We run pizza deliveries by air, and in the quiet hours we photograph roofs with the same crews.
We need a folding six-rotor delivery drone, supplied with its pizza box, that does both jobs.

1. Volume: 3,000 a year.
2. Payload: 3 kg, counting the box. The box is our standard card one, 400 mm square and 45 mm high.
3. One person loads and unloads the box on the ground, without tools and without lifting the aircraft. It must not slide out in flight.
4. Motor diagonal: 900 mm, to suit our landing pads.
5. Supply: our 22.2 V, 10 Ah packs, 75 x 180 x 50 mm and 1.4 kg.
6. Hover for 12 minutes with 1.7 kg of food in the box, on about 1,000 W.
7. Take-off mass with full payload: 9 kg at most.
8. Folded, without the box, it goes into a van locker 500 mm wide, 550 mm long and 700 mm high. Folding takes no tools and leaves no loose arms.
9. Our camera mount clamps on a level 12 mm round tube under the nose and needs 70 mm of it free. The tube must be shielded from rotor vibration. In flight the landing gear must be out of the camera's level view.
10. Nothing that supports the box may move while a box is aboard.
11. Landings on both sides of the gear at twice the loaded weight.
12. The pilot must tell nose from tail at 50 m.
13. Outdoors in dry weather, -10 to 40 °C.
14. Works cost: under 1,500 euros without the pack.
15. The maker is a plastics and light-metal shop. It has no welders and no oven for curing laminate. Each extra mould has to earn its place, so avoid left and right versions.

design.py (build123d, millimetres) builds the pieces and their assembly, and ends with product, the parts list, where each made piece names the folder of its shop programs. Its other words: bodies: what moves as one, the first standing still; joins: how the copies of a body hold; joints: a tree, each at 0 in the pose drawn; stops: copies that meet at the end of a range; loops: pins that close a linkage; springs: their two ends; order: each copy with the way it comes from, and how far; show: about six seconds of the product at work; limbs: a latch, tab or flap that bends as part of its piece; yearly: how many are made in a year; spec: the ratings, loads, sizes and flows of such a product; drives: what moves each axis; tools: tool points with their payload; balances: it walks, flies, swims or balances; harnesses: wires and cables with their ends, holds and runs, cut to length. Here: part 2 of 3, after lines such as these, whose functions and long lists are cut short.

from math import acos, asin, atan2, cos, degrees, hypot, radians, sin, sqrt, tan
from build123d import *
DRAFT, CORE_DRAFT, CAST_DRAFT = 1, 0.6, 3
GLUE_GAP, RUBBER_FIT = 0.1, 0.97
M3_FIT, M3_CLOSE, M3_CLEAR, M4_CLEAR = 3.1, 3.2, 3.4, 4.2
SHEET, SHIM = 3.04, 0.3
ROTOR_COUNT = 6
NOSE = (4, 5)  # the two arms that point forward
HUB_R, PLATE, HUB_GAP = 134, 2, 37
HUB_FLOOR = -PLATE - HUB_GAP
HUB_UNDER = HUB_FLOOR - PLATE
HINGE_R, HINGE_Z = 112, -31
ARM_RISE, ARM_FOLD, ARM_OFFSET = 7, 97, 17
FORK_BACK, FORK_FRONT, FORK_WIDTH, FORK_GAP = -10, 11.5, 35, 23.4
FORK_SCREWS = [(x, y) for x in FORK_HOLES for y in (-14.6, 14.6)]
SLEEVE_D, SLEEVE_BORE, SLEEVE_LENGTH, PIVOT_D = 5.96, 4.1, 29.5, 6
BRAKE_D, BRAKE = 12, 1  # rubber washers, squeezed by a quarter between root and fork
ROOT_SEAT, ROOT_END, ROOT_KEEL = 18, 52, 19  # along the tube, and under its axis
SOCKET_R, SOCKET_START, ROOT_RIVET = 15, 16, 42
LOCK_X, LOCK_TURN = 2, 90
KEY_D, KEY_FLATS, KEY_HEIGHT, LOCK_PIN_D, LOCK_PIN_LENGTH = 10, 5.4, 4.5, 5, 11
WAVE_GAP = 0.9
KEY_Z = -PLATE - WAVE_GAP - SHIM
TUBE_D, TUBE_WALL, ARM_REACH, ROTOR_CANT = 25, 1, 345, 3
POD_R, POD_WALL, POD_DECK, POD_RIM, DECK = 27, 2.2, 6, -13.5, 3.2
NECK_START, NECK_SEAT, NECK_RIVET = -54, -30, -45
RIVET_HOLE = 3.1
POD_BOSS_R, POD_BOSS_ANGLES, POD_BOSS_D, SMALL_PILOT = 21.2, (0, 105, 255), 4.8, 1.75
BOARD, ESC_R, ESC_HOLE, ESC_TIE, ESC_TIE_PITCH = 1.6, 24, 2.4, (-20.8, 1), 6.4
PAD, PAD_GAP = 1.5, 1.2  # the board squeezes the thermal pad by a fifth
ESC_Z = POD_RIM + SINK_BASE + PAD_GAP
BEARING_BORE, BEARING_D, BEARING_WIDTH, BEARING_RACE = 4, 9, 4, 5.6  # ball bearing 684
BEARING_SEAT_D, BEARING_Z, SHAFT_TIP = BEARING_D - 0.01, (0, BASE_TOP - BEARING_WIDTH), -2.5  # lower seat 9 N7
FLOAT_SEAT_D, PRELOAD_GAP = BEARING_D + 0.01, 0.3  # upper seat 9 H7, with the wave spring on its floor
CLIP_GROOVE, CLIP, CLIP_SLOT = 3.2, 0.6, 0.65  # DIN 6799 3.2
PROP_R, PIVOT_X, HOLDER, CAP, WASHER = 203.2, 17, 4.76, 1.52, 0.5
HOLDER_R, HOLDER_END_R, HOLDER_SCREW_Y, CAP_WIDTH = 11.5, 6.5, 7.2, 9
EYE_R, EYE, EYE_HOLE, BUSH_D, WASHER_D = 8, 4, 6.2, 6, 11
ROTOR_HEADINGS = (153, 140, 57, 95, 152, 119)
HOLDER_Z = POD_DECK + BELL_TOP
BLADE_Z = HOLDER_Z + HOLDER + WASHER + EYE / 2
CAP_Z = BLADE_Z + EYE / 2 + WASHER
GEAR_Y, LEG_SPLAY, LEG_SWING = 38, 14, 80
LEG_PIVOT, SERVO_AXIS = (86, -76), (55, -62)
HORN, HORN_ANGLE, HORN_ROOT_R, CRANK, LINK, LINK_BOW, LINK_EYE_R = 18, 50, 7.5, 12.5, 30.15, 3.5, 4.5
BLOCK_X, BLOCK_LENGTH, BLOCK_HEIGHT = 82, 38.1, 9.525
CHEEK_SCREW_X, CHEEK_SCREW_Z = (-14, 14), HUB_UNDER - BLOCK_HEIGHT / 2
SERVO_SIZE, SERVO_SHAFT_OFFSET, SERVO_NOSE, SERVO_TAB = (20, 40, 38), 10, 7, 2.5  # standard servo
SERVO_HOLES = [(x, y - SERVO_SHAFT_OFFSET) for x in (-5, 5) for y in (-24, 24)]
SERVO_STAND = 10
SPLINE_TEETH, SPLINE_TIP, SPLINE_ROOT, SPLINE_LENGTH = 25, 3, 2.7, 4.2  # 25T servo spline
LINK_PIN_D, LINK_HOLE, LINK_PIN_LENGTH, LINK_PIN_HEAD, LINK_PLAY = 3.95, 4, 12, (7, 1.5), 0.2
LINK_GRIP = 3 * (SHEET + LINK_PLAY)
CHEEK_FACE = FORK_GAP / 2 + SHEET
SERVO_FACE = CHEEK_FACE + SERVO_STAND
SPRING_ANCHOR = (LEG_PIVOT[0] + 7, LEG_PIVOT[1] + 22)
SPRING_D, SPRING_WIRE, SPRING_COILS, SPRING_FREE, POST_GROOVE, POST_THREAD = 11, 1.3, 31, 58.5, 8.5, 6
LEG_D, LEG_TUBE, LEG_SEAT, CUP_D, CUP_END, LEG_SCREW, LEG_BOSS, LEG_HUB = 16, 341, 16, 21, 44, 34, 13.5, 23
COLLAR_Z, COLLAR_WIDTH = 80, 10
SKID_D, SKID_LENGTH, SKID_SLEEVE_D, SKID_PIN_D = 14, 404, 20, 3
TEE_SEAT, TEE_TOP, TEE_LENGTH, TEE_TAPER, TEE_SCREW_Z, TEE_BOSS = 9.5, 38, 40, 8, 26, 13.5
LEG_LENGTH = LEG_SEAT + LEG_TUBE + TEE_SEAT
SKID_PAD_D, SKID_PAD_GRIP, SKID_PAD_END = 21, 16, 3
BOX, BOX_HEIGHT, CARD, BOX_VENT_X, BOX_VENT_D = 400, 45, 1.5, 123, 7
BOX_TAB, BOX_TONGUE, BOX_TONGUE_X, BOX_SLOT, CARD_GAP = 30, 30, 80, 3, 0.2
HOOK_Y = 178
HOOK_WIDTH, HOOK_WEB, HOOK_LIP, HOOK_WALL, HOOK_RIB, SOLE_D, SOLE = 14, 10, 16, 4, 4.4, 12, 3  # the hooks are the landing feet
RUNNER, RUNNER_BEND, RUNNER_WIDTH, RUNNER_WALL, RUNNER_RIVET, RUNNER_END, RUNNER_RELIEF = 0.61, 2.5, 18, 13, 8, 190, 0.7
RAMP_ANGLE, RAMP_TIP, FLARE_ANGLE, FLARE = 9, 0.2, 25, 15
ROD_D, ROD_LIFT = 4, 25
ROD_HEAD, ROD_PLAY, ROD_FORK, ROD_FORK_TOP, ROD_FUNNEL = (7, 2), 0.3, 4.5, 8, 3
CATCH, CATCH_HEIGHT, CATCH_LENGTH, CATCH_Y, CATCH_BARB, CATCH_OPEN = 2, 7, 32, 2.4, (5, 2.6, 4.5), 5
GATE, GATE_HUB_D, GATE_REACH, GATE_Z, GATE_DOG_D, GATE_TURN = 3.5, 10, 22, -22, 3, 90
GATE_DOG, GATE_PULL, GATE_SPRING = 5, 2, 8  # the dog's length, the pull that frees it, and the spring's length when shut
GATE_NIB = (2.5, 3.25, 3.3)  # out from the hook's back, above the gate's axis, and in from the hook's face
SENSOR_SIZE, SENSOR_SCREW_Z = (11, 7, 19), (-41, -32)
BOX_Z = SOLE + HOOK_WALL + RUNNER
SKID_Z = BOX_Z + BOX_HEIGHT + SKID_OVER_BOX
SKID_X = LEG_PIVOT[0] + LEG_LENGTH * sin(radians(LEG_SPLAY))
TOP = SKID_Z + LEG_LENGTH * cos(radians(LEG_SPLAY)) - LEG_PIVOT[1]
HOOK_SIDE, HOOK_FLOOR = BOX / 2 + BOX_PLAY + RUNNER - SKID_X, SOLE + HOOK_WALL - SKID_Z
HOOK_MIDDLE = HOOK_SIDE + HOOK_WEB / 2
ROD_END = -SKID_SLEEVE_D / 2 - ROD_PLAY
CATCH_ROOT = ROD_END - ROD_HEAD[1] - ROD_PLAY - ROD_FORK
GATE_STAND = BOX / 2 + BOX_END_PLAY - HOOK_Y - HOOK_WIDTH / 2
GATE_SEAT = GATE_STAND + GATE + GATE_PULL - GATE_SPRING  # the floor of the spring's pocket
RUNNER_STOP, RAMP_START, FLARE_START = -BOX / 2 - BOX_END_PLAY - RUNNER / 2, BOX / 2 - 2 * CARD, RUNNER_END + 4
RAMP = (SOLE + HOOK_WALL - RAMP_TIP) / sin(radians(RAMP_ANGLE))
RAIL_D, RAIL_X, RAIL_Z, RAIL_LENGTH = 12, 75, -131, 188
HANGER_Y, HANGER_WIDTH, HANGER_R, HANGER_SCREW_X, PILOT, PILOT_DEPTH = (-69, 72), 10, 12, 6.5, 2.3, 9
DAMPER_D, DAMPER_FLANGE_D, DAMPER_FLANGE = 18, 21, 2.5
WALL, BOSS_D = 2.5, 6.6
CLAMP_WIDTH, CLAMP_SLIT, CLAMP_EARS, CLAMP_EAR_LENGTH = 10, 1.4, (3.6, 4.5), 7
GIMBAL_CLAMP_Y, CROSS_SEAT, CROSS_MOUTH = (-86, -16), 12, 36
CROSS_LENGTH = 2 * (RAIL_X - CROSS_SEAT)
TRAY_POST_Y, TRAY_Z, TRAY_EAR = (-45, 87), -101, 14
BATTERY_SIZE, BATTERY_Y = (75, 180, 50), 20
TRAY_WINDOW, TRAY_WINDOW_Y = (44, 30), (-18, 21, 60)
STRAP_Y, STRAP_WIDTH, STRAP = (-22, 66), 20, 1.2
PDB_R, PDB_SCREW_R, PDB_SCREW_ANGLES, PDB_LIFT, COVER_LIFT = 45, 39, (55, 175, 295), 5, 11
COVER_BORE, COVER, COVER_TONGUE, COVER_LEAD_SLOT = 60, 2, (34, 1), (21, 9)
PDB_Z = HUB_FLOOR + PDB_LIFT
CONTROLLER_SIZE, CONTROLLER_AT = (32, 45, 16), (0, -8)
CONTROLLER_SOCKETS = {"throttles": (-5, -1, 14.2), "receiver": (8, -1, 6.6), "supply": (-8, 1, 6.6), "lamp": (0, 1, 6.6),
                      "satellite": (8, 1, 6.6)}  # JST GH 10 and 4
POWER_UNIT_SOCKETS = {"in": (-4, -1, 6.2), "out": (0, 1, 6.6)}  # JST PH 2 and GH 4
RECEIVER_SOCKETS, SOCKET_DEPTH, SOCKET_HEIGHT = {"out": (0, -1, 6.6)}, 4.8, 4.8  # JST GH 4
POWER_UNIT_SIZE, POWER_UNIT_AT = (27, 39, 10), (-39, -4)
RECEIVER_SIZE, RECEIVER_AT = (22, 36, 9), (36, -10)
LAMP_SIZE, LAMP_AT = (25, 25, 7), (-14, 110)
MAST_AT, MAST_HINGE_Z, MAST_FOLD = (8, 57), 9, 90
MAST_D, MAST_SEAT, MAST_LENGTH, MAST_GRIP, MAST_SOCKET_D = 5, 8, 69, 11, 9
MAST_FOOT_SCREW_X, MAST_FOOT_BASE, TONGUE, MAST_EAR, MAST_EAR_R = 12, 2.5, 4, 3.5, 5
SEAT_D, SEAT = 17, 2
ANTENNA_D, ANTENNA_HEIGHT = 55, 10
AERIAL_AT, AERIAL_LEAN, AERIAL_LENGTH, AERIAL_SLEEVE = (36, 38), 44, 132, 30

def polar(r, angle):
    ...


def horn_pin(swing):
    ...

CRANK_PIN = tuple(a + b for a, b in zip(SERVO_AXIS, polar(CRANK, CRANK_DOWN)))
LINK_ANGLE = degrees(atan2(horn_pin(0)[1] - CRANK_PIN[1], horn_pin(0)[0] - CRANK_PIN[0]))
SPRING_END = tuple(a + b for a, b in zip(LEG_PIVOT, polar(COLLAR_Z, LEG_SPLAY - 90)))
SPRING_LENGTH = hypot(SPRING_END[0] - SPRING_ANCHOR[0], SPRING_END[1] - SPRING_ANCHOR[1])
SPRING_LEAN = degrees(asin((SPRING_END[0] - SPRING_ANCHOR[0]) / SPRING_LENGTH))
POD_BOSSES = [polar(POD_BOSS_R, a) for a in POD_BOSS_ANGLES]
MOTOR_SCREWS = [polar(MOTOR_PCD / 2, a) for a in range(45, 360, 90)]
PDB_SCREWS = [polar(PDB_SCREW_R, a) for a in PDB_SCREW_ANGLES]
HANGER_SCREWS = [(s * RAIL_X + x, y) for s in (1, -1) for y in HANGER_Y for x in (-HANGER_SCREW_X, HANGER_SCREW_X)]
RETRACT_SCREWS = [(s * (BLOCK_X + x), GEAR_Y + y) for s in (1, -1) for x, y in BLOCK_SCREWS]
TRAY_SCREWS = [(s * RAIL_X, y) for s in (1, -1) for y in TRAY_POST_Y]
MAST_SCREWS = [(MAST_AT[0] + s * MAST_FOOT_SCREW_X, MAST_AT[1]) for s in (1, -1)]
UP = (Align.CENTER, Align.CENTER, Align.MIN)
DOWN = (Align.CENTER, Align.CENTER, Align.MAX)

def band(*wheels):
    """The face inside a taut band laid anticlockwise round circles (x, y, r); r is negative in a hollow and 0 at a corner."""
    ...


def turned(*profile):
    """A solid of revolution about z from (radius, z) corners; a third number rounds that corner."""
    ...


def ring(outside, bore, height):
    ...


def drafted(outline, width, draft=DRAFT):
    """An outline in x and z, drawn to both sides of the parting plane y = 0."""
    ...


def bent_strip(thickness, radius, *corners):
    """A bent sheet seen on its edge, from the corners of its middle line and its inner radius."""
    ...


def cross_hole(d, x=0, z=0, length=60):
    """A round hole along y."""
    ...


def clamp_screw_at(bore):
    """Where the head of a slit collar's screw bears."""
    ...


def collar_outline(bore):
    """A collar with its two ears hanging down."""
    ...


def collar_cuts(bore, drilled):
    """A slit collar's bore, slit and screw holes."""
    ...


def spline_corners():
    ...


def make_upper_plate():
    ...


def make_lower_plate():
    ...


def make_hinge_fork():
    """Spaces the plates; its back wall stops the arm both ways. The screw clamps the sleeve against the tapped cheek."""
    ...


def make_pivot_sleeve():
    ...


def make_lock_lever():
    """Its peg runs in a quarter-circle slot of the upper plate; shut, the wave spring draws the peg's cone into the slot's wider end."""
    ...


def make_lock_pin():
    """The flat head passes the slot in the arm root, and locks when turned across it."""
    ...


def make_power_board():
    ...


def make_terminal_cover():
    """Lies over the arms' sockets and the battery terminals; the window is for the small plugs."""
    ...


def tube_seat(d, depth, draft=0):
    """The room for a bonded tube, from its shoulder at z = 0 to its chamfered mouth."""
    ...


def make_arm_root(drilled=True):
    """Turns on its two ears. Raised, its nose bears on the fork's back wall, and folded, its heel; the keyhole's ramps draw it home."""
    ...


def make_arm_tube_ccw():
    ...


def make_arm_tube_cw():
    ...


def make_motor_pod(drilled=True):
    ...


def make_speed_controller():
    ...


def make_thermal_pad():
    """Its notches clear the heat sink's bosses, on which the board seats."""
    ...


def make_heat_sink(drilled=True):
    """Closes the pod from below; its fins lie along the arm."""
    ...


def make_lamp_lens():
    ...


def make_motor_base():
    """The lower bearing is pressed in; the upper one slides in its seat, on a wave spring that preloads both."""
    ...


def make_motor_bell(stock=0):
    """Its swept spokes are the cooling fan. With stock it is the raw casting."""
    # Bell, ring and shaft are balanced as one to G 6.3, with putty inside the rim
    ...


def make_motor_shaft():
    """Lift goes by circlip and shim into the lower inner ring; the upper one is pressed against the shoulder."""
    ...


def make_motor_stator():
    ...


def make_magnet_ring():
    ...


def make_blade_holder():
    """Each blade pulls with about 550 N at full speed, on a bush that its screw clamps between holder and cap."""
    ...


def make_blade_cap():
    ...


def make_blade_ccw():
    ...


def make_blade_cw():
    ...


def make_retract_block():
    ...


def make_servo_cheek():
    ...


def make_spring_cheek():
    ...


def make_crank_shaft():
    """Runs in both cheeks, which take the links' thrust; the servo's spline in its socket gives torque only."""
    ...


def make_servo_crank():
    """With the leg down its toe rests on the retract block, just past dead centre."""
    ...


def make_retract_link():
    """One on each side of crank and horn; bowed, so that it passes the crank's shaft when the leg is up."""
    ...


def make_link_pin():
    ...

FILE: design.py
def make_leg_socket(machined=True):
    eye = polar(HORN, HORN_ANGLE - LEG_SPLAY)
    with BuildPart() as socket:
        add(turned((0, -CUP_END), (CUP_D / 2, -CUP_END), (CUP_D / 2, 2.6 - LEG_SEAT, 2.5), (0, 3.8 - LEG_SEAT)))
        add(drafted(band((0, 0, HORN_ROOT_R), (*eye, LINK_EYE_R)), SHEET, 2 * CAST_DRAFT))
        add(drafted(band((0, 0, 5), (-6, 2.5 - LEG_SEAT, 1.5), (6, 2.5 - LEG_SEAT, 1.5)), 4.5, 2 * CAST_DRAFT))
        add(drafted(band((0, 0, 2.4), (0, 3 - LEG_SEAT, 2.4)), 15, CAST_DRAFT))
        with Locations(Rot(90, 0, 0), Rot(-90, 0, 0)):
            Cone(6, 5.5, LEG_HUB / 2, align=UP)
        with Locations((0, 0, -LEG_SCREW)), Locations(Rot(90, 0, 0), Rot(-90, 0, 0)):
            Cone(4.4, 3.6, LEG_BOSS, align=UP)
        if machined:
            with Locations(Pos(0, 0, -LEG_SEAT) * Rot(180, 0, 0)):
                add(tube_seat(LEG_D, CUP_END - LEG_SEAT), mode=Mode.SUBTRACT)
            add([cross_hole(PIVOT_D), cross_hole(LINK_HOLE, *eye), cross_hole(3, z=-LEG_SCREW)], mode=Mode.SUBTRACT)
    return socket.part


def make_leg_tube():
    with BuildPart() as tube:
        add(ring(LEG_D, LEG_D - 2 * TUBE_WALL, LEG_TUBE))
        add([cross_hole(3.2, z=LEG_TUBE + LEG_SEAT - LEG_SCREW), cross_hole(2.7, z=TEE_SCREW_Z - TEE_SEAT).rotate(Axis.Z, 90)], mode=Mode.SUBTRACT)
    return tube.part


def make_spring_collar(drilled=True):
    r, half = (LEG_D + GLUE_GAP) / 2, COLLAR_WIDTH / 2
    with BuildPart() as collar:
        add(turned((0, -half), (r + WALL - 0.2, -half, 0.8), (r + WALL, 0), (r + WALL - 0.2, half, 0.8), (0, half)))
        with Locations(Rot(-90, 0, 0)):
            Cylinder(BOSS_D / 2, CHEEK_FACE, align=UP)
            Cylinder((3 if drilled else PILOT) / 2, CHEEK_FACE, align=UP, mode=Mode.SUBTRACT)
        Hole(r)
    return collar.part


def make_leg_spring():
    """Pulls with 37 N when the leg is down and 14 N when it is up, and lifts with 0.33 to 0.55 N m."""
    with BuildPart() as spring:
        add(ring(SPRING_D, SPRING_D - 2 * SPRING_WIRE, SPRING_LENGTH))
    return spring.part


def make_skid_tee(drilled=True):
    """The skid runs along x and the leg along z. The sleeve's tapers turn the box's edge under it."""
    r, half, tip = SKID_SLEEVE_D / 2, TEE_LENGTH / 2, SKID_D / 2 + 1.2
    with BuildPart() as tee:
        with Locations(Plane.YZ):
            add(turned((0, -half), (tip, -half), (r, TEE_TAPER - half), (r, half - TEE_TAPER), (tip, half), (0, half)))
        add(turned((0, 0), (r - 1, 0), (CUP_D / 2, TEE_SEAT - 1, 6), (CUP_D / 2, TEE_TOP, 1), (0, TEE_TOP)))
        with Locations((0, 0, TEE_SCREW_Z)), Locations(Rot(90, 0, 0), Rot(-90, 0, 0)):
            Cone(3.4, 3, TEE_BOSS, align=UP)
        with Locations((0, 0, TEE_SEAT)):
            add(tube_seat(LEG_D, TEE_TOP - TEE_SEAT), mode=Mode.SUBTRACT)
        with Locations(Rot(0, 90, 0), Rot(0, -90, 0)):
            add(tube_seat(SKID_D, half), mode=Mode.SUBTRACT)
        add(cross_hole(2.5 if drilled else 1.8, z=TEE_SCREW_Z), mode=Mode.SUBTRACT)
        if drilled:
            add(cross_hole(SKID_PIN_D), mode=Mode.SUBTRACT)
    return tee.part


def plain_tube(d, length):
    with BuildPart() as tube:
        Cylinder(d / 2, length)
        Hole(d / 2 - TUBE_WALL)
    return tube.part


def make_skid_tube():
    """Its three pin holes place the tee and both hooks, and set the leg's splay between them."""
    with BuildPart() as skid:
        add(plain_tube(SKID_D, SKID_LENGTH))
        add(cross_hole(SKID_PIN_D), mode=Mode.SUBTRACT)
        add([cross_hole(SKID_PIN_D, z=z) for z in (-HOOK_Y, HOOK_Y)], rotation=(0, 0, 90 + LEG_SPLAY), mode=Mode.SUBTRACT)
    return skid.part


def make_skid_pad():
    with BuildPart() as pad:
        add(turned((0, -SKID_PAD_GRIP), (SKID_PAD_D / 2, -SKID_PAD_GRIP), (SKID_PAD_D / 2 - 0.2, SKID_PAD_END, 4), (0, SKID_PAD_END)))
        Cylinder(RUBBER_FIT * SKID_D / 2, SKID_PAD_GRIP, align=DOWN, mode=Mode.SUBTRACT)
    return pad.part


# Box carrier

def rod_slot():
    """The fork's slot, which widens upward."""
    with BuildPart(mode=Mode.PRIVATE) as slot:
        with BuildSketch(Plane.YZ.offset(CATCH_ROOT)):
            top = 4 * ROD_FORK_TOP
            add(band((0, ROD_PLAY / 2, (ROD_D + ROD_PLAY) / 2), (ROD_D, top, 0), (-ROD_D, top, 0)))
        extrude(amount=ROD_FORK)
    return slot.part


def make_box_hook(drilled=True):
    """A ribbed foot, bonded and pinned on a skid. Its fork takes a tie rod's head, and its springy catch snaps over the rod."""
    r, back, sole = SKID_SLEEVE_D / 2, HOOK_SIDE + HOOK_WEB, HOOK_FLOOR - HOOK_WALL
    knee, face, notch, half = (HOOK_SIDE - 2, -r - 2), CATCH_ROOT + ROD_FORK, 1.6, HOOK_WALL / 2
    with BuildSketch(mode=Mode.PRIVATE) as outline:
        add(band((0, 0, r), (face + notch, HOOK_RIB - r + notch, -notch), (face, ROD_HEAD[0] / 2, 0), (face - ROD_FUNNEL, ROD_FORK_TOP, 0),
                 (CATCH_ROOT, ROD_FORK_TOP, 0), (CATCH_ROOT + 4, 4 - r, 4), (*knee, -2), (HOOK_SIDE - 2, HOOK_FLOOR + 2, -2),
                 (HOOK_SIDE - HOOK_LIP + half, sole + half, half), (back - 1, sole + 1, 1), (*knee, HOOK_WEB + 2)))
    with BuildPart() as hook:
        add(drafted(outline.sketch, HOOK_WIDTH, CORE_DRAFT))
        nib_out, nib_z, nib_in = GATE_NIB[0], GATE_Z + GATE_NIB[1], GATE_NIB[2]
        add(drafted(band((back - 1, nib_z, WALL / 2), (back + nib_out, nib_z, WALL / 2)), HOOK_WIDTH - 2 * nib_in, CORE_DRAFT))
        with BuildSketch(Plane.XZ.offset(-HOOK_WIDTH / 2)) as pockets:
            add(band((0, 0, r - WALL), (*knee, -2 - WALL), (HOOK_SIDE + WALL, sole + WALL, 0), (back - WALL, sole + WALL, 0), (*knee, HOOK_WEB + 2 - WALL)))
            Circle(r, mode=Mode.SUBTRACT)
            with Locations(*[(HOOK_MIDDLE, z) for z in (HOOK_FLOOR + RUNNER_RIVET, *SENSOR_SCREW_Z)]):
                Rectangle(HOOK_WEB, HOOK_RIB, mode=Mode.SUBTRACT)
            with Locations((HOOK_MIDDLE, GATE_Z)):
                Rectangle(HOOK_WEB, M4_CLEAR + HOOK_RIB, mode=Mode.SUBTRACT)
            fillet(pockets.vertices(), 1)
        pocket = extrude(amount=(HOOK_WIDTH - WALL) / 2, taper=DRAFT, mode=Mode.SUBTRACT)
        mirror(pocket, Plane.XZ, mode=Mode.SUBTRACT)
        add(rod_slot(), mode=Mode.SUBTRACT)
        over, outer, barb = ROD_D / 2 + 0.2, CATCH_Y + CATCH, CATCH_Y - CATCH_BARB[1]
        with Locations((CATCH_ROOT + 1, CATCH_Y, over)):
            Box(CATCH_LENGTH + 1, CATCH, CATCH_HEIGHT, align=(Align.MAX, Align.MIN, Align.MAX))
        with BuildSketch(Plane.YZ.offset(CATCH_ROOT - CATCH_LENGTH)):
            Polygon((outer, over), (outer, over + CATCH_BARB[2]), (CATCH_Y, over + CATCH_BARB[2]), (barb, over + 0.8), (barb, over), align=None)
        extrude(amount=CATCH_BARB[0])
        with Locations(Rot(90, 0, 0), Rot(-90, 0, 0)):
            add(tube_seat(SKID_D, HOOK_WIDTH / 2), mode=Mode.SUBTRACT)
        add([cross_hole(M4_CLEAR, HOOK_MIDDLE, GATE_Z), *(cross_hole(SMALL_PILOT, HOOK_MIDDLE, z) for z in SENSOR_SCREW_Z)], mode=Mode.SUBTRACT)
        if drilled:
            Cylinder(SKID_PIN_D / 2, 3 * r, mode=Mode.SUBTRACT)
            with Locations(Pos(HOOK_MIDDLE, 0, HOOK_FLOOR + RUNNER_RIVET) * Rot(0, 90, 0)):
                Cylinder(RIVET_HOLE / 2, 2 * HOOK_WEB, mode=Mode.SUBTRACT)
    return hook.part


def make_runner(hand):
    """The angle that the box slides on: a stop in front, a springy ramp and a flared wall behind. Hand 1 is the right one."""
    out, middle = RUNNER_BEND + RUNNER, RUNNER / 2
    free = out + RUNNER_RELIEF
    ramp, flare = polar(RAMP, -RAMP_ANGLE), polar(FLARE, 90 - FLARE_ANGLE)
    with BuildPart() as runner:
        with BuildSketch(Plane.XZ):
            add(bent_strip(RUNNER, RUNNER_BEND, (-RUNNER_WIDTH, middle), (-middle, middle), (-middle, RUNNER_WALL)))
        extrude(amount=RUNNER_END, both=True)
        with BuildSketch(Plane.YZ.offset(-RUNNER_WIDTH)):
            add(bent_strip(RUNNER, RUNNER_BEND, (RUNNER_STOP, RUNNER_WALL), (RUNNER_STOP, middle), (RAMP_START, middle), (RAMP_START + ramp[0], middle + ramp[1])))
        extrude(amount=RUNNER_WIDTH - free, dir=(1, 0, 0))
        with BuildSketch(Plane.XY.offset(free)):
            add(bent_strip(RUNNER, RUNNER_BEND, (-middle, 0), (-middle, FLARE_START), (flare[0] - middle, FLARE_START + flare[1])))
        extrude(amount=RUNNER_WALL - free, dir=(0, 0, 1))
        edgewise = runner.edges().filter_by(lambda edge: abs(edge.length - RUNNER) < 0.001)
        stop = edgewise.filter_by_position(Axis.Y, -BOX, -RUNNER_END - 1).group_by(Axis.Z)[-1]
        fillet(stop + edgewise.filter_by_position(Axis.Y, RAMP_START + 1, BOX), 3)
        with Locations(*[Pos(0, y, RUNNER_RIVET) * Rot(0, 90, 0) for y in (-HOOK_Y, HOOK_Y)]):
            Hole(M3_CLOSE / 2)
        if hand < 0:
            mirror(about=Plane.YZ, mode=Mode.REPLACE)
    return runner.part


def make_right_runner():
    return make_runner(1)


def make_left_runner():
    return make_runner(-1)


def make_box_gate():
    """Turns down behind the box; its dog meets the hook's back at both ends of the turn, and passes the hook's nib only when pulled back."""
    r, dog_r = GATE_HUB_D / 2, GATE_DOG_D / 2
    dog = polar((HOOK_WEB / 2 + dog_r) / cos(radians(GATE_TURN / 2)), GATE_TURN / 2)
    with BuildPart() as gate:
        with BuildSketch(Plane.XY.offset(GATE_STAND)):
            add(band((-GATE_REACH, 0, r - 1), (0, 0, r + 0.2), (*dog, dog_r + 1), (-1, 2 * r + 0.2, -r)))
        extrude(amount=GATE, taper=DRAFT)
        with BuildSketch(Plane.XY.offset(GATE_STAND)):
            Circle(r)
            add(band((0, 0, dog_r), (*dog, dog_r + 0.5)))
        extrude(amount=-GATE_STAND, taper=CORE_DRAFT)
        with Locations(dog):
            Cylinder(dog_r, GATE_DOG, align=DOWN)
        Cone(M4_CLEAR / 2 + 0.15, M4_CLEAR / 2 - 0.05, GATE_SEAT, align=UP, mode=Mode.SUBTRACT)
        with Locations((0, 0, GATE_SEAT)):  # narrower than the screw's head, which ends the pull
            Cone(3, 3.1, GATE_SPRING - GATE_PULL, align=UP, mode=Mode.SUBTRACT)
    return gate.part


def make_tie_rod():
    """Keeps the skids at the box's width; it stays in while boxes come and go."""
    half, (head_d, head) = SKID_X + ROD_END, ROD_HEAD
    with BuildPart() as rod:
        add(turned((0, 0), (ROD_D / 2, 0), (ROD_D / 2, half - head), (head_d / 2, half - head), (head_d / 2, half), (0, half)))
        mirror(about=Plane.XY)
    return rod.part


def make_pizza_box():
    """One blank, FEFCO 0426: the front wall rolls over the side walls' tabs and locks in the floor, and the lid's three flaps tuck in."""
    out, middle = 2 * CARD, CARD / 2
    wall, crease, high, top = BOX / 2 - middle, BOX / 2 - out, BOX_HEIGHT - out, BOX_HEIGHT - middle
    inside, panel, roll = wall - CARD - CARD_GAP, crease - CARD - CARD_GAP, 3 * CARD - wall
    tuck, foot = roll + CARD + CARD_GAP, out + CARD_GAP
    with BuildPart() as box:
        with BuildSketch(Plane.YZ):
            add(bent_strip(CARD, CARD, (-wall, high), (-wall, middle), (panel, middle)))
            with Locations((-crease, high)):
                Circle(out)
                Circle(CARD, mode=Mode.SUBTRACT)
                Rectangle(out, 2 * out, align=(Align.CENTER, Align.MAX), mode=Mode.SUBTRACT)
            with Locations((roll, high)):
                Rectangle(CARD, high - CARD - CARD_GAP, align=(Align.CENTER, Align.MAX))
        extrude(amount=crease, both=True)
        with BuildSketch(Plane.YZ):
            add(bent_strip(CARD, CARD, (0, middle), (wall, middle), (wall, top), (tuck, top), (tuck, foot)))
        extrude(amount=panel, both=True)
        with BuildSketch(Plane.XZ):
            add(bent_strip(CARD, CARD, (-wall, BOX_HEIGHT), (-wall, middle), (wall, middle), (wall, BOX_HEIGHT)))
        extrude(amount=panel, both=True)
        with BuildSketch(Plane.XZ):
            add(bent_strip(CARD, CARD, (-inside, foot), (-inside, top), (inside, top), (inside, foot)))
        extrude(amount=panel - 2 * out, both=True)
        with BuildSketch(Plane.XY.offset(2 * out)):
            add(bent_strip(CARD, CARD, (wall, panel - out), (wall, inside), (crease - BOX_TAB, inside)))
            mirror(about=Plane.XZ)
            mirror(about=Plane.YZ)
        extrude(amount=BOX_HEIGHT - 4 * out, dir=(0, 0, 1))
        with Locations((-BOX_TONGUE_X, roll), (BOX_TONGUE_X, roll)):
            with Locations((0, middle + CARD_GAP)):
                Box(BOX_TONGUE + 2, BOX_SLOT, CARD, align=(Align.CENTER, Align.MAX, Align.MIN), mode=Mode.SUBTRACT)
            Box(BOX_TONGUE, CARD, out, align=UP)
        with Locations((0, -wall)):
            add([cross_hole(BOX_VENT_D, s * BOX_VENT_X, BOX_HEIGHT / 2) for s in (1, -1)], mode=Mode.SUBTRACT)
    return box.part


# Equipment bracket

def make_rail_hanger():
    drop, x = RAIL_Z - HUB_UNDER, HANGER_R - 2
    with BuildPart() as hanger:
        add(drafted(band((x, -2, 2), (-x, -2, 2), (0, drop, HANGER_R)), HANGER_WIDTH, CORE_DRAFT))
        with BuildSketch(Plane.XZ.offset(-HANGER_WIDTH / 2)) as pockets:
            with Locations((0, -WALL)):
                Rectangle(2 * (HANGER_R - WALL), -drop - WALL, align=(Align.CENTER, Align.MAX))
            with Locations((0, drop)):
                Circle(HANGER_R, mode=Mode.SUBTRACT)
            with Locations((0, drop / 3), (0, 0.6 * drop)):
                Rectangle(2 * HANGER_R, 1.8, mode=Mode.SUBTRACT)
            fillet(pockets.vertices(), 1)
        pocket = extrude(amount=(HANGER_WIDTH - WALL) / 2, taper=DRAFT, mode=Mode.SUBTRACT)
        mirror(pocket, Plane.XZ, mode=Mode.SUBTRACT)
        with GridLocations(2 * HANGER_SCREW_X, 0, 2, 1):
            add(turned((0, -PILOT_DEPTH - 2), (BOSS_D / 2, -PILOT_DEPTH - 2, 1.5), (BOSS_D / 2, -1), (0, -1)))
            Hole(PILOT / 2, PILOT_DEPTH)
        add(cross_hole(DAMPER_D, z=drop), mode=Mode.SUBTRACT)
    return hanger.part


def make_rail_damper():
    half, end, bore = HANGER_WIDTH / 2, HANGER_WIDTH / 2 + DAMPER_FLANGE, RUBBER_FIT * RAIL_D / 2
    with BuildPart() as damper:
        add(turned((bore, 0), (DAMPER_D / 2, 0), (DAMPER_D / 2, half), (DAMPER_FLANGE_D / 2, half), (DAMPER_FLANGE_D / 2, end, 1.5), (bore, end)))
        mirror(about=Plane.XY)
    return damper.part


def make_bracket_rail():
    return plain_tube(RAIL_D, RAIL_LENGTH)


def make_cross_tube():
    return plain_tube(RAIL_D, CROSS_LENGTH)


def make_gimbal_clamp(drilled=True):
    """A collar on a rail, with a socket that points inward for a cross tube."""
    r = RAIL_D / 2 + WALL
    with BuildPart() as clamp:
        add(drafted(collar_outline(RAIL_D), CLAMP_WIDTH))
        with Locations(Rot(0, -90, 0)):
            add(turned((0, 5), (3.5, 5), (r, CROSS_SEAT - 1, 3), (r, CROSS_MOUTH, 1), (0, CROSS_MOUTH)))
            with Locations((0, 0, CROSS_SEAT)):
                add(tube_seat(RAIL_D, CROSS_MOUTH - CROSS_SEAT), mode=Mode.SUBTRACT)
        add(collar_cuts(RAIL_D, drilled), mode=Mode.SUBTRACT)
    return clamp.part


def make_tray_post(drilled=True):
    top = TRAY_Z - RAIL_Z
    foot = top - PILOT_DEPTH - 2
    with BuildPart() as post:
        add(drafted(collar_outline(RAIL_D), CLAMP_WIDTH))
        add(drafted(band((0, 0, RAIL_D / 2 + 2), (0, top - 4, 2.6)), WALL))
        add(drafted(band((0, 0, WALL / 2), (0, foot + 1, WALL / 2)), BOSS_D - 0.8))
        add(turned((0, foot - 1), (BOSS_D / 2, foot), (BOSS_D / 2, top), (0, top)))
        with Locations((0, 0, top)):
            Hole(PILOT / 2, PILOT_DEPTH)
        add(collar_cuts(RAIL_D, drilled), mode=Mode.SUBTRACT)
    return post.part


def make_battery_tray():
    with BuildPart() as tray:
        with BuildSketch() as outline:
            with Locations((0, BATTERY_Y)):
                Rectangle(*BATTERY_SIZE[:2])
            with Locations(*[(0, y) for y in TRAY_POST_Y]):
                Rectangle(2 * RAIL_X + TRAY_EAR, TRAY_EAR)
            fillet(outline.vertices(), 4)
            with Locations(*[(0, y) for y in TRAY_WINDOW_Y]):
                RectangleRounded(*TRAY_WINDOW, 6, mode=Mode.SUBTRACT)
            with Locations(*TRAY_SCREWS):
                Circle(M3_CLEAR / 2, mode=Mode.SUBTRACT)
        extrude(amount=PLATE)
    return tray.part


# Mast

def make_mast_foot(drilled=True):
    """The hinge screw clamps the knuckle face to face against its one ear."""
    with BuildPart() as foot:
        inner, outer, lean = TONGUE / 2, TONGUE / 2 + MAST_EAR, MAST_HINGE_Z * tan(radians(CORE_DRAFT))
        with BuildSketch(Plane.XZ):
            Polygon((inner - lean / 2, 0), (outer + lean, 0), (outer - lean, 2 * MAST_HINGE_Z), (inner + 1.5 * lean, 2 * MAST_HINGE_Z), align=None)
        extrude(amount=2 * MAST_EAR_R, both=True)
        with BuildSketch(Plane.YZ):
            add(band((-MAST_EAR_R - 0.5, 1, 0), (MAST_EAR_R + 0.5, 1, 0), (0, MAST_HINGE_Z, MAST_EAR_R)))
        extrude(amount=2 * outer, both=True, mode=Mode.INTERSECT)
        with BuildSketch():
            add(band((MAST_FOOT_SCREW_X, 0, 4.5), (0, 0, 8), (-MAST_FOOT_SCREW_X, 0, 4.5), (0, 0, 8)))
        extrude(amount=MAST_FOOT_BASE, taper=DRAFT)
        with GridLocations(2 * MAST_FOOT_SCREW_X, 0, 2, 1):
            Hole(M3_CLEAR / 2)
        if drilled:
            add(cross_hole(M3_CLOSE, z=MAST_HINGE_Z), rotation=(0, 0, 90), mode=Mode.SUBTRACT)
    return foot.part


def make_mast_knuckle():
    """Its square heel meets the foot when the mast stands upright."""
    heel, r = MAST_HINGE_Z - MAST_FOOT_BASE, MAST_SOCKET_D / 2
    with BuildPart() as knuckle:
        add(drafted(band((-4, 1 - heel, 1), (0, 0, MAST_EAR_R), (2, MAST_SEAT - 1.5, 1), (-2, MAST_SEAT - 1.5, 1)), TONGUE))
        add(turned((0, MAST_SEAT - 2.6), (r, MAST_SEAT - 2), (r - 0.5, MAST_SEAT + MAST_GRIP), (0, MAST_SEAT + MAST_GRIP)))
        with Locations((0, 0, MAST_SEAT)):
            add(tube_seat(MAST_D, MAST_GRIP, CORE_DRAFT), mode=Mode.SUBTRACT)
        add(cross_hole(M3_CLOSE), mode=Mode.SUBTRACT)
    return knuckle.part


def make_mast_rod():
    with BuildPart() as rod:
        Cylinder(MAST_D / 2, MAST_LENGTH, align=UP)
    return rod.part


def make_antenna_seat():
    r = MAST_SOCKET_D / 2
    with BuildPart() as seat:
        add(turned((0, -MAST_GRIP), (r - 0.5, -MAST_GRIP), (r, 0, 1), (SEAT_D / 2 - 0.1, 0), (SEAT_D / 2, SEAT), (0, SEAT)))
        add(tube_seat(MAST_D, MAST_GRIP, CORE_DRAFT), rotation=(180, 0, 0), mode=Mode.SUBTRACT)
    return seat.part


# Bought units

def make_antenna():
    with BuildPart() as antenna:
        add(turned((0, 0), (ANTENNA_D / 2, 0, 1.5), (ANTENNA_D / 2, ANTENNA_HEIGHT - 3.5, 3.5), (12, ANTENNA_HEIGHT, 40), (0, ANTENNA_HEIGHT)))
    return antenna.part


def make_aerial():
    with BuildPart() as aerial:
        add(turned((0, 0), (6, 0), (5, 8, 3), (0, 8)))  # stick-on base
        with Locations(Pos(0, 0, 5) * Rot(0, -AERIAL_LEAN, 0)):
            start = AERIAL_LENGTH - AERIAL_SLEEVE
            add(turned((0, 0), (0.6, 0), (0.6, start), (2.5, start + 2), (2.5, AERIAL_LENGTH, 1.5), (0, AERIAL_LENGTH)))
    return aerial.part


def make_module(size, sockets=()):
    """A cased unit; each socket is (x, end, width), with end -1 in front and 1 behind."""
    with BuildPart() as case:
        with BuildSketch():
            RectangleRounded(size[0], size[1], 2.5)
        extrude(amount=size[2])
        fillet(case.edges().group_by(Axis.Z)[-1], 1.2)
        for x, end, width in sockets:
            with Locations((x, end * size[1] / 2, size[2] / 2)):
                Box(width, 2 * SOCKET_DEPTH, SOCKET_HEIGHT, mode=Mode.SUBTRACT)
    return case.part


def make_battery():
    with BuildPart() as pack:
        Box(*BATTERY_SIZE, align=UP)
        fillet(pack.edges(), 3)
    return pack.part


def make_battery_strap():
    x, top = BATTERY_SIZE[0] / 2, PLATE + BATTERY_SIZE[2]
    with BuildPart() as strap:
        with BuildSketch(Plane.XZ):
            for grown, mode in ((STRAP, Mode.ADD), (0, Mode.SUBTRACT)):
                add(band((-x, 0, grown), (x, 0, grown), (x - 3, top - 3, 3 + grown), (3 - x, top - 3, 3 + grown)), mode=mode)
        extrude(amount=STRAP_WIDTH / 2, both=True)
    return strap.part


def make_servo_case():
    """The tabs bear on z = 0 and the output stands on the z axis."""
    width, length, depth = SERVO_SIZE
    with BuildPart() as case:
        with BuildSketch(Plane((0, -SERVO_SHAFT_OFFSET, SERVO_NOSE))):
            RectangleRounded(width, length, 1.5)
        extrude(amount=-depth)
        with BuildSketch(Plane((0, -SERVO_SHAFT_OFFSET, 0))):
            RectangleRounded(width - 1, 54, 1.5)
        extrude(amount=-SERVO_TAB)
        with Locations(*SERVO_HOLES):
            Hole(M3_CLEAR / 2)
        Cylinder(7, SERVO_NOSE + 2, align=UP)
        Cylinder(4.03, SERVO_NOSE + 2, align=UP, mode=Mode.SUBTRACT)
    return case.part


def make_servo_output():
    shoulder = SERVO_NOSE + 2.3
    with BuildPart() as output:
        Cylinder(4, shoulder, align=UP)
        with BuildSketch(Plane.XY.offset(shoulder)):
            Polygon(*spline_corners(), align=None)
        extrude(amount=SPLINE_LENGTH)
    return output.part


def make_box_sensor():
    """Lies on y = 0 and looks toward -x."""
    depth, width, height = SENSOR_SIZE
    with BuildPart() as sensor:
        with Locations((1.5, width / 2)):
            Box(*SENSOR_SIZE)
        fillet(sensor.edges(), 0.8)
        with BuildSketch(Plane.YZ.offset(1.5 - depth / 2)), Locations((width / 2, 2)):
            SlotOverall(10, 4, rotation=90)
        extrude(amount=0.3, mode=Mode.SUBTRACT)
        add([cross_hole(ESC_HOLE, z=z - sum(SENSOR_SCREW_Z) / 2) for z in SENSOR_SCREW_Z], mode=Mode.SUBTRACT)
    return sensor.part


def make_skid_pin():
    with BuildPart() as pin:
        Cylinder(SKID_PIN_D / 2, SKID_SLEEVE_D, align=UP)
        chamfer(pin.edges().filter_by(GeomType.CIRCLE), 0.3)
    return pin.part


def make_sole():
    with BuildPart() as sole:
        Cone(SOLE_D / 2 - 1, SOLE_D / 2, SOLE, align=DOWN)
    return sole.part


def make_spring_post():
    with BuildPart() as post:
        with BuildSketch():
            RegularPolygon(2.5, 6, major_radius=False)
        extrude(amount=4)
        add(turned((0, -POST_THREAD), (1.5, -POST_THREAD), (1.5, POST_GROOVE + 4), (2.5, POST_GROOVE + 4), (2.5, POST_GROOVE + 5), (0, POST_GROOVE + 5)))
    return post.part


def make_standoff():
    with BuildPart() as standoff:
        with BuildSketch():
            RegularPolygon(2.75, 6, major_radius=False)
        extrude(amount=COVER_LIFT)
        Hole(1.5)
    return standoff.part


def make_screw(d, length, head_d, head, key, crown):
    """A socket screw; crown rounds the head's edge."""
    with BuildPart() as screw:
        add(turned((0, -length), (0.38 * d, -length), (d / 2, 0.12 * d - length), (d / 2, 0), (head_d / 2, 0), (head_d / 2, head, crown), (0, head)))
        with BuildSketch(Plane.XY.offset(head)):
            RegularPolygon(key / 2, 6, major_radius=False)
        extrude(amount=-0.55 * head, mode=Mode.SUBTRACT)
    return screw.part


def make_button_screw(length):
    return make_screw(3, length, 5.7, 1.65, 2, 1.4)


def make_tapping_screw(d, length, head_d, head):
    with BuildPart() as screw:
        add(turned((0, -length), (0.1 * d, -length), (d / 2, 0.8 * d - length), (d / 2, 0), (head_d / 2, 0), (head_d / 2, head, head / 2), (0, head)))
        with Locations(Pos(0, 0, head), Pos(0, 0, head) * Rot(0, 0, 90)):
            Box(d, 0.2 * d, head, mode=Mode.SUBTRACT)
    return screw.part


def make_lock_nut(d, flats, height):
    with BuildPart() as nut:
        with BuildSketch():
            RegularPolygon(flats / 2, 6, major_radius=False)
        extrude(amount=0.8 * d)
        add(turned((0, 0), (0.47 * flats, 0), (0.47 * flats, height, 0.6), (0, height)))
        Hole(d / 2)
    return nut.part


def make_rivet(grip):
    """A 3 mm blind rivet as set, with the mandrel's head left in its bulb."""
    with BuildPart() as rivet:
        add(turned((0, -grip - 3), (1.5, -grip - 3), (2.1, -grip - 1.8), (2.1, -grip - 0.5), (1.5, -grip - 0.1), (1.5, 0), (3.1, 0), (3.1, 0.2), (1.6, 1),
                   (0.9, 1), (0.9, -grip), (0, -grip)))
    return rivet.part


def make_circlip():
    with BuildPart() as clip:
        add(ring(7, CLIP_GROOVE, CLIP))
        Box(7, 2.7, CLIP, align=(Align.MIN, Align.CENTER, Align.MIN), mode=Mode.SUBTRACT)
    return clip.part


# Places
FLIP = Rot(180, 0, 0)
HUB = Pos(0, 0, TOP)
SIX = range(ROTOR_COUNT)
PLAIN = [k for k in SIX if k not in NOSE]
HANDS = [(-1) ** (k + 1) for k in SIX]
SENSES = ["CCW" if hand > 0 else "CW" for hand in HANDS]
STATIONS = [HUB * Rot(0, 0, k * 360 / ROTOR_COUNT) for k in SIX]
HINGES = [station * Pos(HINGE_R, 0, HINGE_Z) for station in STATIONS]
LOCKS = [station * Pos(HINGE_R + LOCK_X, 0, 0) for station in STATIONS]
ARMS = [hinge * Rot(0, -ARM_RISE, 0) * Pos(0, 0, ARM_OFFSET) for hinge in HINGES]
PODS = [arm * Pos(ARM_REACH, 0, 0) * Rot(hand * ROTOR_CANT, 0, 0) for arm, hand in zip(ARMS, HANDS)]
TUBES = [arm * Pos(ROOT_SEAT, 0, 0) * Rot(0, 90, 0) for arm in ARMS]
RIVETS = [(arm * Pos(ROOT_RIVET, 0, 0), pod * Pos(NECK_RIVET, 0, 0)) for arm, pod in zip(ARMS, PODS)]
MOTORS = [pod * Pos(0, 0, POD_DECK) for pod in PODS]
PROPS = [PODS[k] * Rot(0, 0, ROTOR_HEADINGS[k] - k * 360 / ROTOR_COUNT) for k in SIX]
ROTOR_PARK = [(90 + k * 360 / ROTOR_COUNT - ROTOR_HEADINGS[k]) % 360 for k in SIX]
BELLS = [prop * Pos(0, 0, POD_DECK) for prop in PROPS]
BLADES = [[prop * Rot(0, 0, a) * Pos(PIVOT_X, 0, BLADE_Z) for a in (0, 180)] for prop in PROPS]
SIDES = (1, -1)
TURNED = {1: Rot(0, 0, 0), -1: Rot(0, 0, 180)}
GEAR = {s: HUB * Pos(0, GEAR_Y, 0) * TURNED[s] for s in SIDES}

LEGS = {s: GEAR[s] * Pos(LEG_PIVOT[0], 0, LEG_PIVOT[1]) * Rot(0, -LEG_SPLAY, 0) for s in SIDES}
TEES = {s: LEGS[s] * Pos(0, 0, -LEG_LENGTH) * Rot(0, 0, 90) for s in SIDES}
HOOKS = [Pos(s * SKID_X, GEAR_Y + y, SKID_Z) * TURNED[s] for s in SIDES for y in (-HOOK_Y, HOOK_Y)]
CLAMPS = [HUB * Pos(s * RAIL_X, y, RAIL_Z) * TURNED[s] for s in SIDES for y in GIMBAL_CLAMP_Y]
POSTS = [HUB * Pos(s * RAIL_X, y, RAIL_Z) * TURNED[s] for s in SIDES for y in TRAY_POST_Y]
CLAMP_SCREWS = [place * Pos(clamp_screw_at(RAIL_D)) * Rot(0, 90, 0) for place in CLAMPS + POSTS]
RUNNERS = {s: Pos(s * (SKID_X + HOOK_SIDE), GEAR_Y, SKID_Z + HOOK_FLOOR) for s in SIDES}
GATE_AT = HOOKS[3] * Pos(HOOK_MIDDLE, -HOOK_WIDTH / 2, GATE_Z) * Rot(90, 0, 0)
SENSOR_AT = HOOKS[0] * Pos(HOOK_MIDDLE, HOOK_WIDTH / 2, sum(SENSOR_SCREW_Z) / 2)
MAST = HUB * Pos(*MAST_AT, MAST_HINGE_Z) * Rot(0, 0, 90)


def in_retract(s, point, aft, way=1):
    """A place in the retract of side s, so far aft of the leg's plane, with z pointing aft (way 1) or forward (-1)."""
    return GEAR[s] * Pos(point[0], s * aft, point[1]) * Rot(90, 0, 0) * Rot(0, 90 + 90 * s * way, 0)


def plate_in_retract(s, point, aft):
    """The same for a plate whose middle lies so far aft; on the left it is turned over."""
    return GEAR[s] * Pos(point[0], s * aft + SHEET / 2, point[1]) * Rot(90, 0, 0)


if __name__ == "__main__":
    fork, sleeve, lever, lock_pin = make_hinge_fork(), make_pivot_sleeve(), make_lock_lever(), make_lock_pin()
    root, tube_ccw, tube_cw, pod = make_arm_root(), make_arm_tube_ccw(), make_arm_tube_cw(), make_motor_pod()
    rivet, long_rivet = make_rivet(SOCKET_R - TUBE_D / 2 + TUBE_WALL), make_rivet(RUNNER + HOOK_WEB)
    crank_shaft, skid_pin, sole = make_crank_shaft(), make_skid_pin(), make_sole()
    esc, thermal_pad, sink, lens = make_speed_controller(), make_thermal_pad(), make_heat_sink(), make_lamp_lens()
    base, stator, magnets, bell, shaft = make_motor_base(), make_motor_stator(), make_magnet_ring(), make_motor_bell(), make_motor_shaft()
    holder, cap, blade_ccw, blade_cw = make_blade_holder(), make_blade_cap(), make_blade_ccw(), make_blade_cw()
    block, servo_cheek, spring_cheek = make_retract_block(), make_servo_cheek(), make_spring_cheek()
    servo, output, crank, link, link_pin = make_servo_case(), make_servo_output(), make_servo_crank(), make_retract_link(), make_link_pin()
    leg_socket, leg, collar, spring, spring_post = make_leg_socket(), make_leg_tube(), make_spring_collar(), make_leg_spring(), make_spring_post()
    tee, skid, skid_pad, hook, tie_rod = make_skid_tee(), make_skid_tube(), make_skid_pad(), make_box_hook(), make_tie_rod()
    hanger, damper, rail, clamp, tray_post = make_rail_hanger(), make_rail_damper(), make_bracket_rail(), make_gimbal_clamp(), make_tray_post()
    outer_ring, inner_ring = ring(BEARING_D, BEARING_RACE + 0.1, BEARING_WIDTH), ring(BEARING_RACE, BEARING_BORE, BEARING_WIDTH)
    m3x8, m3x10, m3x12, m3x16 = (make_button_screw(length) for length in (8, 10, 12, 16))
    m4x35, m25x8 = make_screw(4, 35, 7, 4, 3, 0.4), make_screw(2.5, 8, 4.5, 2.5, 2, 0.25)
    small_tapping, tapping = make_tapping_screw(2.2, 9.5, 4.2, 1.8), make_tapping_screw(2.9, 9.5, 5.5, 2.4)
    m3_nut, m4_nut, circlip, strap = make_lock_nut(3, 5.5, 4), make_lock_nut(4, 7, 5), make_circlip(), make_battery_strap()
    spacer, servo_spacer, standoff, brake = ring(6, M3_CLOSE, PDB_LIFT), ring(6, M3_CLOSE, SERVO_STAND), make_standoff(), ring(BRAKE_D, PIVOT_D + 0.4, BRAKE)
    wave_washer, lock_shim, sensor_screw = ring(KEY_D, 5.3, WAVE_GAP), ring(KEY_D, LOCK_PIN_D + 0.1, SHIM), make_tapping_screw(2.2, 13, 4.2, 1.8)
    bearing_wave, bearing_shim = ring(BEARING_D - 0.2, 6.5, PRELOAD_GAP), ring(BEARING_RACE, BEARING_BORE + 0.1, SHIM)
    bush, blade_washer, blade_wave = ring(BUSH_D, M3_CLOSE, EYE + 2 * WASHER), ring(WASHER_D, EYE_HOLE, WASHER), ring(WASHER_D - 1, EYE_HOLE, WASHER)
    link_face = 1.5 * SHEET + LINK_PLAY
    assembly = Compound(children=[
        HUB * Pos(0, 0, HUB_UNDER) * make_lower_plate(),  # Lower plate-1
        HUB * Pos(0, 0, -PLATE) * make_upper_plate(),  # Upper plate-1
        *[h * fork for h in HINGES],  # Hinge fork
        *[h * Pos(x, y, -HINGE_Z) * m3x8 for h in HINGES for x, y in FORK_SCREWS],  # Upper plate screw, thread lock
        *[h * Pos(x, y, HUB_UNDER - HINGE_Z) * FLIP * m3x8 for h in HINGES for x, y in FORK_SCREWS],  # Lower plate screw, thread lock
        *[place * Rot(90, 0, 0) * sleeve for place in [*(h * Pos(0, (FORK_GAP - SLEEVE_LENGTH) / 2, 0) for h in HINGES), *LEGS.values()]],  # Pivot sleeve
        *[h * Rot(90 * s, 0, 0) * Pos(0, 0, FORK_GAP / 2 - BRAKE) * brake for h in HINGES for s in SIDES],  # Hinge washer
        *[h * Pos(0, FORK_GAP / 2 - SLEEVE_LENGTH, 0) * Rot(90, 0, 0) * m4x35 for h in HINGES],  # Hinge screw, thread lock
        *[place * lever for place in LOCKS],  # Lock lever
        *[place * Pos(0, 0, KEY_Z) * lock_pin for place in LOCKS],  # Lock pin
        *[place * Pos(0, 0, KEY_Z) * lock_shim for place in LOCKS],  # Lock shim
        *[place * Pos(0, 0, KEY_Z + SHIM) * wave_washer for place in LOCKS],  # Wave washer
        *[HINGES[k] * root for k in PLAIN],  # Arm root
        *[HINGES[k] * root for k in NOSE],  # Nose arm root
        *[TUBES[k] * tube_ccw for k in PLAIN if HANDS[k] > 0],  # Arm tube CCW
        *[TUBES[k] * tube_cw for k in PLAIN if HANDS[k] < 0],  # Arm tube CW
        *[TUBES[k] * tube_ccw for k in NOSE if HANDS[k] > 0],  # Nose arm tube CCW
        *[TUBES[k] * tube_cw for k in NOSE if HANDS[k] < 0],  # Nose arm tube CW
        *[PODS[k] * pod for k in PLAIN],  # Motor pod
        *[PODS[k] * pod for k in NOSE],  # Nose motor pod
        *[place * Rot(90 * s, 0, 0) * Pos(0, 0, SOCKET_R) * rivet for pair in RIVETS for s in SIDES for place in pair],  # Arm rivet
        *[p * Pos(0, 0, ESC_Z) * esc for p in PODS],  # Speed controller
        *[p * Pos(0, 0, ESC_Z - PAD_GAP) * thermal_pad for p in PODS],  # Thermal pad
        *[p * Pos(0, 0, ESC_Z - PAD_GAP) * lens for p in PODS],  # Lamp lens
        *[p * Pos(0, 0, POD_RIM) * sink for p in PODS],  # Heat sink
        *[p * Pos(x, y, POD_RIM) * FLIP * small_tapping for p in PODS for x, y in POD_BOSSES],  # Pod screw
        *[m * base for m in MOTORS],  # Motor base
        *[m * Pos(x, y, -DECK) * FLIP * m3x8 for m in MOTORS for x, y in MOTOR_SCREWS],  # Motor screw, thread lock
        *[m * stator for m in MOTORS],  # Motor stator
        *[m * Pos(0, 0, z) * outer_ring for m in MOTORS for z in BEARING_Z],  # Bearing outer ring
        *[m * Pos(0, 0, z) * inner_ring for m in MOTORS for z in BEARING_Z],  # Bearing inner ring
        *[b * magnets for b in BELLS],  # Motor rotor ring
        *[b * bell for b in BELLS],  # Motor bell
        *[b * shaft for b in BELLS],  # Motor shaft
        *[m * Pos(0, 0, BEARING_Z[1] - PRELOAD_GAP) * bearing_wave for m in MOTORS],  # Bearing wave washer
        *[b * Pos(0, 0, BEARING_Z[0] - SHIM) * bearing_shim for b in BELLS],  # Bearing shim
        *[b * Pos(0, 0, BEARING_Z[0] - SHIM - CLIP) * circlip for b in BELLS],  # Shaft circlip
        *[p * Pos(0, 0, HOLDER_Z) * holder for p in PROPS],  # Propeller hub
        *[p * Pos(0, s * HOLDER_SCREW_Y, HOLDER_Z + HOLDER) * m3x8 for p in PROPS for s in SIDES],  # Hub screw, thread lock
        *[b * blade_ccw for k in SIX if HANDS[k] > 0 for b in BLADES[k]],  # Propeller blade CCW
        *[b * blade_cw for k in SIX if HANDS[k] < 0 for b in BLADES[k]],  # Propeller blade CW
        *[b * Pos(0, 0, -EYE / 2 - WASHER) * bush for pair in BLADES for b in pair],  # Blade bush
        *[b * Pos(0, 0, -EYE / 2 - WASHER) * blade_washer for pair in BLADES for b in pair],  # Friction washer
        *[b * Pos(0, 0, EYE / 2) * blade_wave for pair in BLADES for b in pair],  # Blade wave washer
        *[p * Pos(0, 0, CAP_Z) * cap for p in PROPS],  # Hub cap
        *[b * Pos(0, 0, CAP_Z + CAP - BLADE_Z) * m3x12 for pair in BLADES for b in pair],  # Pivot screw, thread lock
        *[GEAR[s] * Pos(BLOCK_X, 0, CHEEK_SCREW_Z) * block for s in SIDES],  # Retract block
        *[HUB * Pos(x, y, HUB_FLOOR) * m3x8 for x, y in RETRACT_SCREWS],  # Retract screw, thread lock
        *[plate_in_retract(s, (0, 0), SHEET / 2 - CHEEK_FACE) * servo_cheek for s in SIDES],  # Front cheek
        *[plate_in_retract(s, (0, 0), CHEEK_FACE - SHEET / 2) * spring_cheek for s in SIDES],  # Rear cheek
        *[in_retract(s, (BLOCK_X + x, CHEEK_SCREW_Z), w * CHEEK_FACE, w) * m3x8 for s in SIDES for w in (-1, 1) for x in CHEEK_SCREW_X],  # Cheek screw, thread lock
        *[in_retract(s, SERVO_AXIS, -SERVO_FACE) * servo for s in SIDES],  # Servo case
        *[in_retract(s, SERVO_AXIS, -SERVO_FACE) * output for s in SIDES],  # Servo output
        *[in_retract(s, SERVO_AXIS, -CHEEK_FACE, -1) * Pos(x, y) * servo_spacer for s in SIDES for x, y in SERVO_HOLES],  # Servo spacer
        *[in_retract(s, SERVO_AXIS, -SERVO_FACE - SERVO_TAB, -1) * Pos(x, y) * m3x16 for s in SIDES for x, y in SERVO_HOLES],  # Servo screw, thread lock
        *[in_retract(s, SERVO_AXIS, 0) * crank_shaft for s in SIDES],  # Crank shaft
        *[plate_in_retract(s, SERVO_AXIS, 0) * crank for s in SIDES],  # Servo crank
        *[plate_in_retract(s, CRANK_PIN, w * (SHEET + LINK_PLAY)) * Rot(0, 0, LINK_ANGLE) * link for s in SIDES for w in SIDES],  # Retract link
        *[in_retract(s, p, link_face) * link_pin for s in SIDES for p in (CRANK_PIN, horn_pin(0))],  # Link pin
        *[in_retract(s, p, link_face - LINK_GRIP - CLIP) * Rot(0, 0, 90) * circlip for s in SIDES for p in (CRANK_PIN, horn_pin(0))],  # Link circlip
        *[LEGS[s] * leg_socket for s in SIDES],  # Leg socket
        *[in_retract(s, LEG_PIVOT, CHEEK_FACE) * m4x35 for s in SIDES],  # Leg pivot screw
        *[in_retract(s, LEG_PIVOT, -CHEEK_FACE, -1) * m4_nut for s in SIDES],  # Leg pivot nut
        *[LEGS[s] * Pos(0, 0, -LEG_SEAT - LEG_TUBE) * leg for s in SIDES],  # Leg tube
        *[LEGS[s] * Pos(0, 0, -LEG_SCREW) * Rot(90 * w, 0, 0) * Pos(0, 0, LEG_BOSS) * m3x8 for s in SIDES for w in SIDES],  # Leg screw, thread lock
        *[LEGS[s] * Pos(0, 0, -COLLAR_Z) * TURNED[s] * collar for s in SIDES],  # Leg collar
        *[in_retract(s, p, CHEEK_FACE) * spring_post for s in SIDES for p in (SPRING_ANCHOR, SPRING_END)],  # Anchor post
        *[GEAR[s] * Pos(SPRING_END[0], s * (CHEEK_FACE + POST_GROOVE), SPRING_END[1]) * Rot(0, -SPRING_LEAN, 0) * spring for s in SIDES],  # Leg spring
        *[TEES[s] * tee for s in SIDES],  # Skid tee
        *[TEES[s] * Pos(0, 0, TEE_SCREW_Z) * Rot(90 * w, 0, 0) * Pos(0, 0, TEE_BOSS) * m25x8 for s in SIDES for w in SIDES],  # Tee screw, thread lock
        *[TEES[s] * Rot(0, 90, 0) * skid for s in SIDES],  # Skid tube
        *[Pos(s * SKID_X, GEAR_Y, SKID_Z) * Rot(90 * w, 0, 0) * Pos(0, 0, SKID_LENGTH / 2) * skid_pad for s in SIDES for w in SIDES],  # Skid pad
        *[place * hook for place in HOOKS],  # Box hook
        *[place * Pos(0, 0, -SKID_SLEEVE_D / 2) * skid_pin for place in [*HOOKS, *(TEES[s] * Rot(90, 0, 0) for s in SIDES)]],  # Skid pin
        *[place * Pos(HOOK_SIDE + HOOK_WEB - 1 - SOLE_D / 2, 0, HOOK_FLOOR - HOOK_WALL) * sole for place in HOOKS],  # Rubber sole
        RUNNERS[1] * make_right_runner(),  # Right runner-1
        RUNNERS[-1] * make_left_runner(),  # Left runner-1
        *[place * Pos(HOOK_SIDE - RUNNER, 0, HOOK_FLOOR + RUNNER_RIVET) * Rot(0, -90, 0) * long_rivet for place in HOOKS],  # Runner rivet
        GATE_AT * make_box_gate(),  # Box gate-1
        GATE_AT * Pos(0, 0, GATE_SEAT) * ring(5.8, 4.4, GATE_SPRING),  # Gate spring-1
        GATE_AT * Pos(0, 0, GATE_SEAT + GATE_SPRING) * make_screw(4, 45, 7, 4, 3, 0.4),  # Gate screw-1
        GATE_AT * Pos(0, 0, -HOOK_WIDTH) * FLIP * m4_nut,  # Gate nut-1
        SENSOR_AT * make_box_sensor(),  # Box sensor-1
        *[HOOKS[0] * Pos(HOOK_MIDDLE, HOOK_WIDTH / 2 + SENSOR_SIZE[1], z) * Rot(-90, 0, 0) * sensor_screw for z in SENSOR_SCREW_Z],  # Sensor screw
        *[Pos(0, GEAR_Y + y, SKID_Z) * Rot(0, 90, 0) * tie_rod for y in (-HOOK_Y, HOOK_Y)],  # Tie rod
        Pos(0, GEAR_Y, BOX_Z) * make_pizza_box(),  # Pizza box-1
        *[HUB * Pos(s * RAIL_X, y, HUB_UNDER) * hanger for s in SIDES for y in HANGER_Y],  # Bracket hanger
        *[HUB * Pos(x, y, HUB_FLOOR) * tapping for x, y in HANGER_SCREWS],  # Hanger screw
        *[HUB * Pos(s * RAIL_X, y, RAIL_Z) * Rot(90, 0, 0) * damper for s in SIDES for y in HANGER_Y],  # Damper
        *[HUB * Pos(s * RAIL_X, 0, RAIL_Z) * Rot(90, 0, 0) * rail for s in SIDES],  # Bracket tube
        *[place * clamp for place in CLAMPS],  # Gimbal clamp
        HUB * Pos(0, GIMBAL_CLAMP_Y[0], RAIL_Z) * Rot(0, 90, 0) * make_cross_tube(),  # Cross tube-1
        *[place * tray_post for place in POSTS],  # Tray post
        *[place * small_tapping for place in CLAMP_SCREWS],  # Clamp screw
        HUB * Pos(0, 0, TRAY_Z) * make_battery_tray(),  # Battery tray-1
        *[HUB * Pos(x, y, TRAY_Z + PLATE) * tapping for x, y in TRAY_SCREWS],  # Tray screw
        HUB * Pos(0, BATTERY_Y, TRAY_Z + PLATE) * make_battery(),  # Battery-1
        *[HUB * Pos(0, y, TRAY_Z) * strap for y in STRAP_Y],  # Battery strap
        HUB * Pos(0, 0, PDB_Z) * make_power_board(),  # Power board-1
        *[HUB * Pos(x, y, HUB_FLOOR) * spacer for x, y in PDB_SCREWS],  # Board spacer
        *[HUB * Pos(x, y, HUB_UNDER) * FLIP * m3x12 for x, y in PDB_SCREWS],  # Board screw, thread lock
        *[HUB * Pos(x, y, PDB_Z + BOARD) * standoff for x, y in PDB_SCREWS],  # Cover standoff
        HUB * Pos(0, 0, PDB_Z + BOARD + COVER_LIFT) * make_terminal_cover(),  # Terminal cover-1
        *[HUB * Pos(x, y, PDB_Z + BOARD + COVER_LIFT + COVER) * m3x8 for x, y in PDB_SCREWS],  # Cover screw, nylon patch
        HUB * Pos(CONTROLLER_AT) * make_module(CONTROLLER_SIZE, CONTROLLER_SOCKETS.values()),  # Flight controller-1
        HUB * Pos(POWER_UNIT_AT) * make_module(POWER_UNIT_SIZE, POWER_UNIT_SOCKETS.values()),  # Power unit-1
        HUB * Pos(RECEIVER_AT) * make_module(RECEIVER_SIZE, RECEIVER_SOCKETS.values()),  # Radio receiver-1
        HUB * Pos(LAMP_AT) * make_module(LAMP_SIZE),  # Status lamp-1
        HUB * Pos(AERIAL_AT) * make_aerial(),  # Aerial-1
        HUB * Pos(MAST_AT) * make_mast_foot(),  # Mast foot-1
        *[HUB * Pos(x, y, MAST_FOOT_BASE) * m3x10 for x, y in MAST_SCREWS],  # Mast foot screw
        *[HUB * Pos(x, y, -PLATE) * FLIP * m3_nut for x, y in MAST_SCREWS],  # Mast nut
        MAST * Rot(-90, 0, 0) * Pos(0, 0, TONGUE / 2) * m3x12,  # Mast hinge screw-1
        MAST * Rot(90, 0, 0) * Pos(0, 0, TONGUE / 2 + MAST_EAR) * m3_nut,  # Mast nut-3
        MAST * make_mast_knuckle(),  # Mast knuckle-1
        MAST * Pos(0, 0, MAST_SEAT) * make_mast_rod(),  # Mast rod-1
        MAST * Pos(0, 0, MAST_SEAT + MAST_LENGTH) * make_antenna_seat(),  # Mast head-1
        MAST * Pos(0, 0, MAST_SEAT + MAST_LENGTH + SEAT) * make_antenna(),  # Satellite antenna-1
    ])


def at(place, x=0, y=0, z=0):
    return [round(v, 3) for v in (place * Pos(x, y, z)).position]


def way(place, x=0, y=0, z=0):
    return [round(v, 6) for v in ((place * Pos(x, y, z)).position - place.position).normalized()]


def one(piece, k):
    return f"{piece}-{k + 1}"
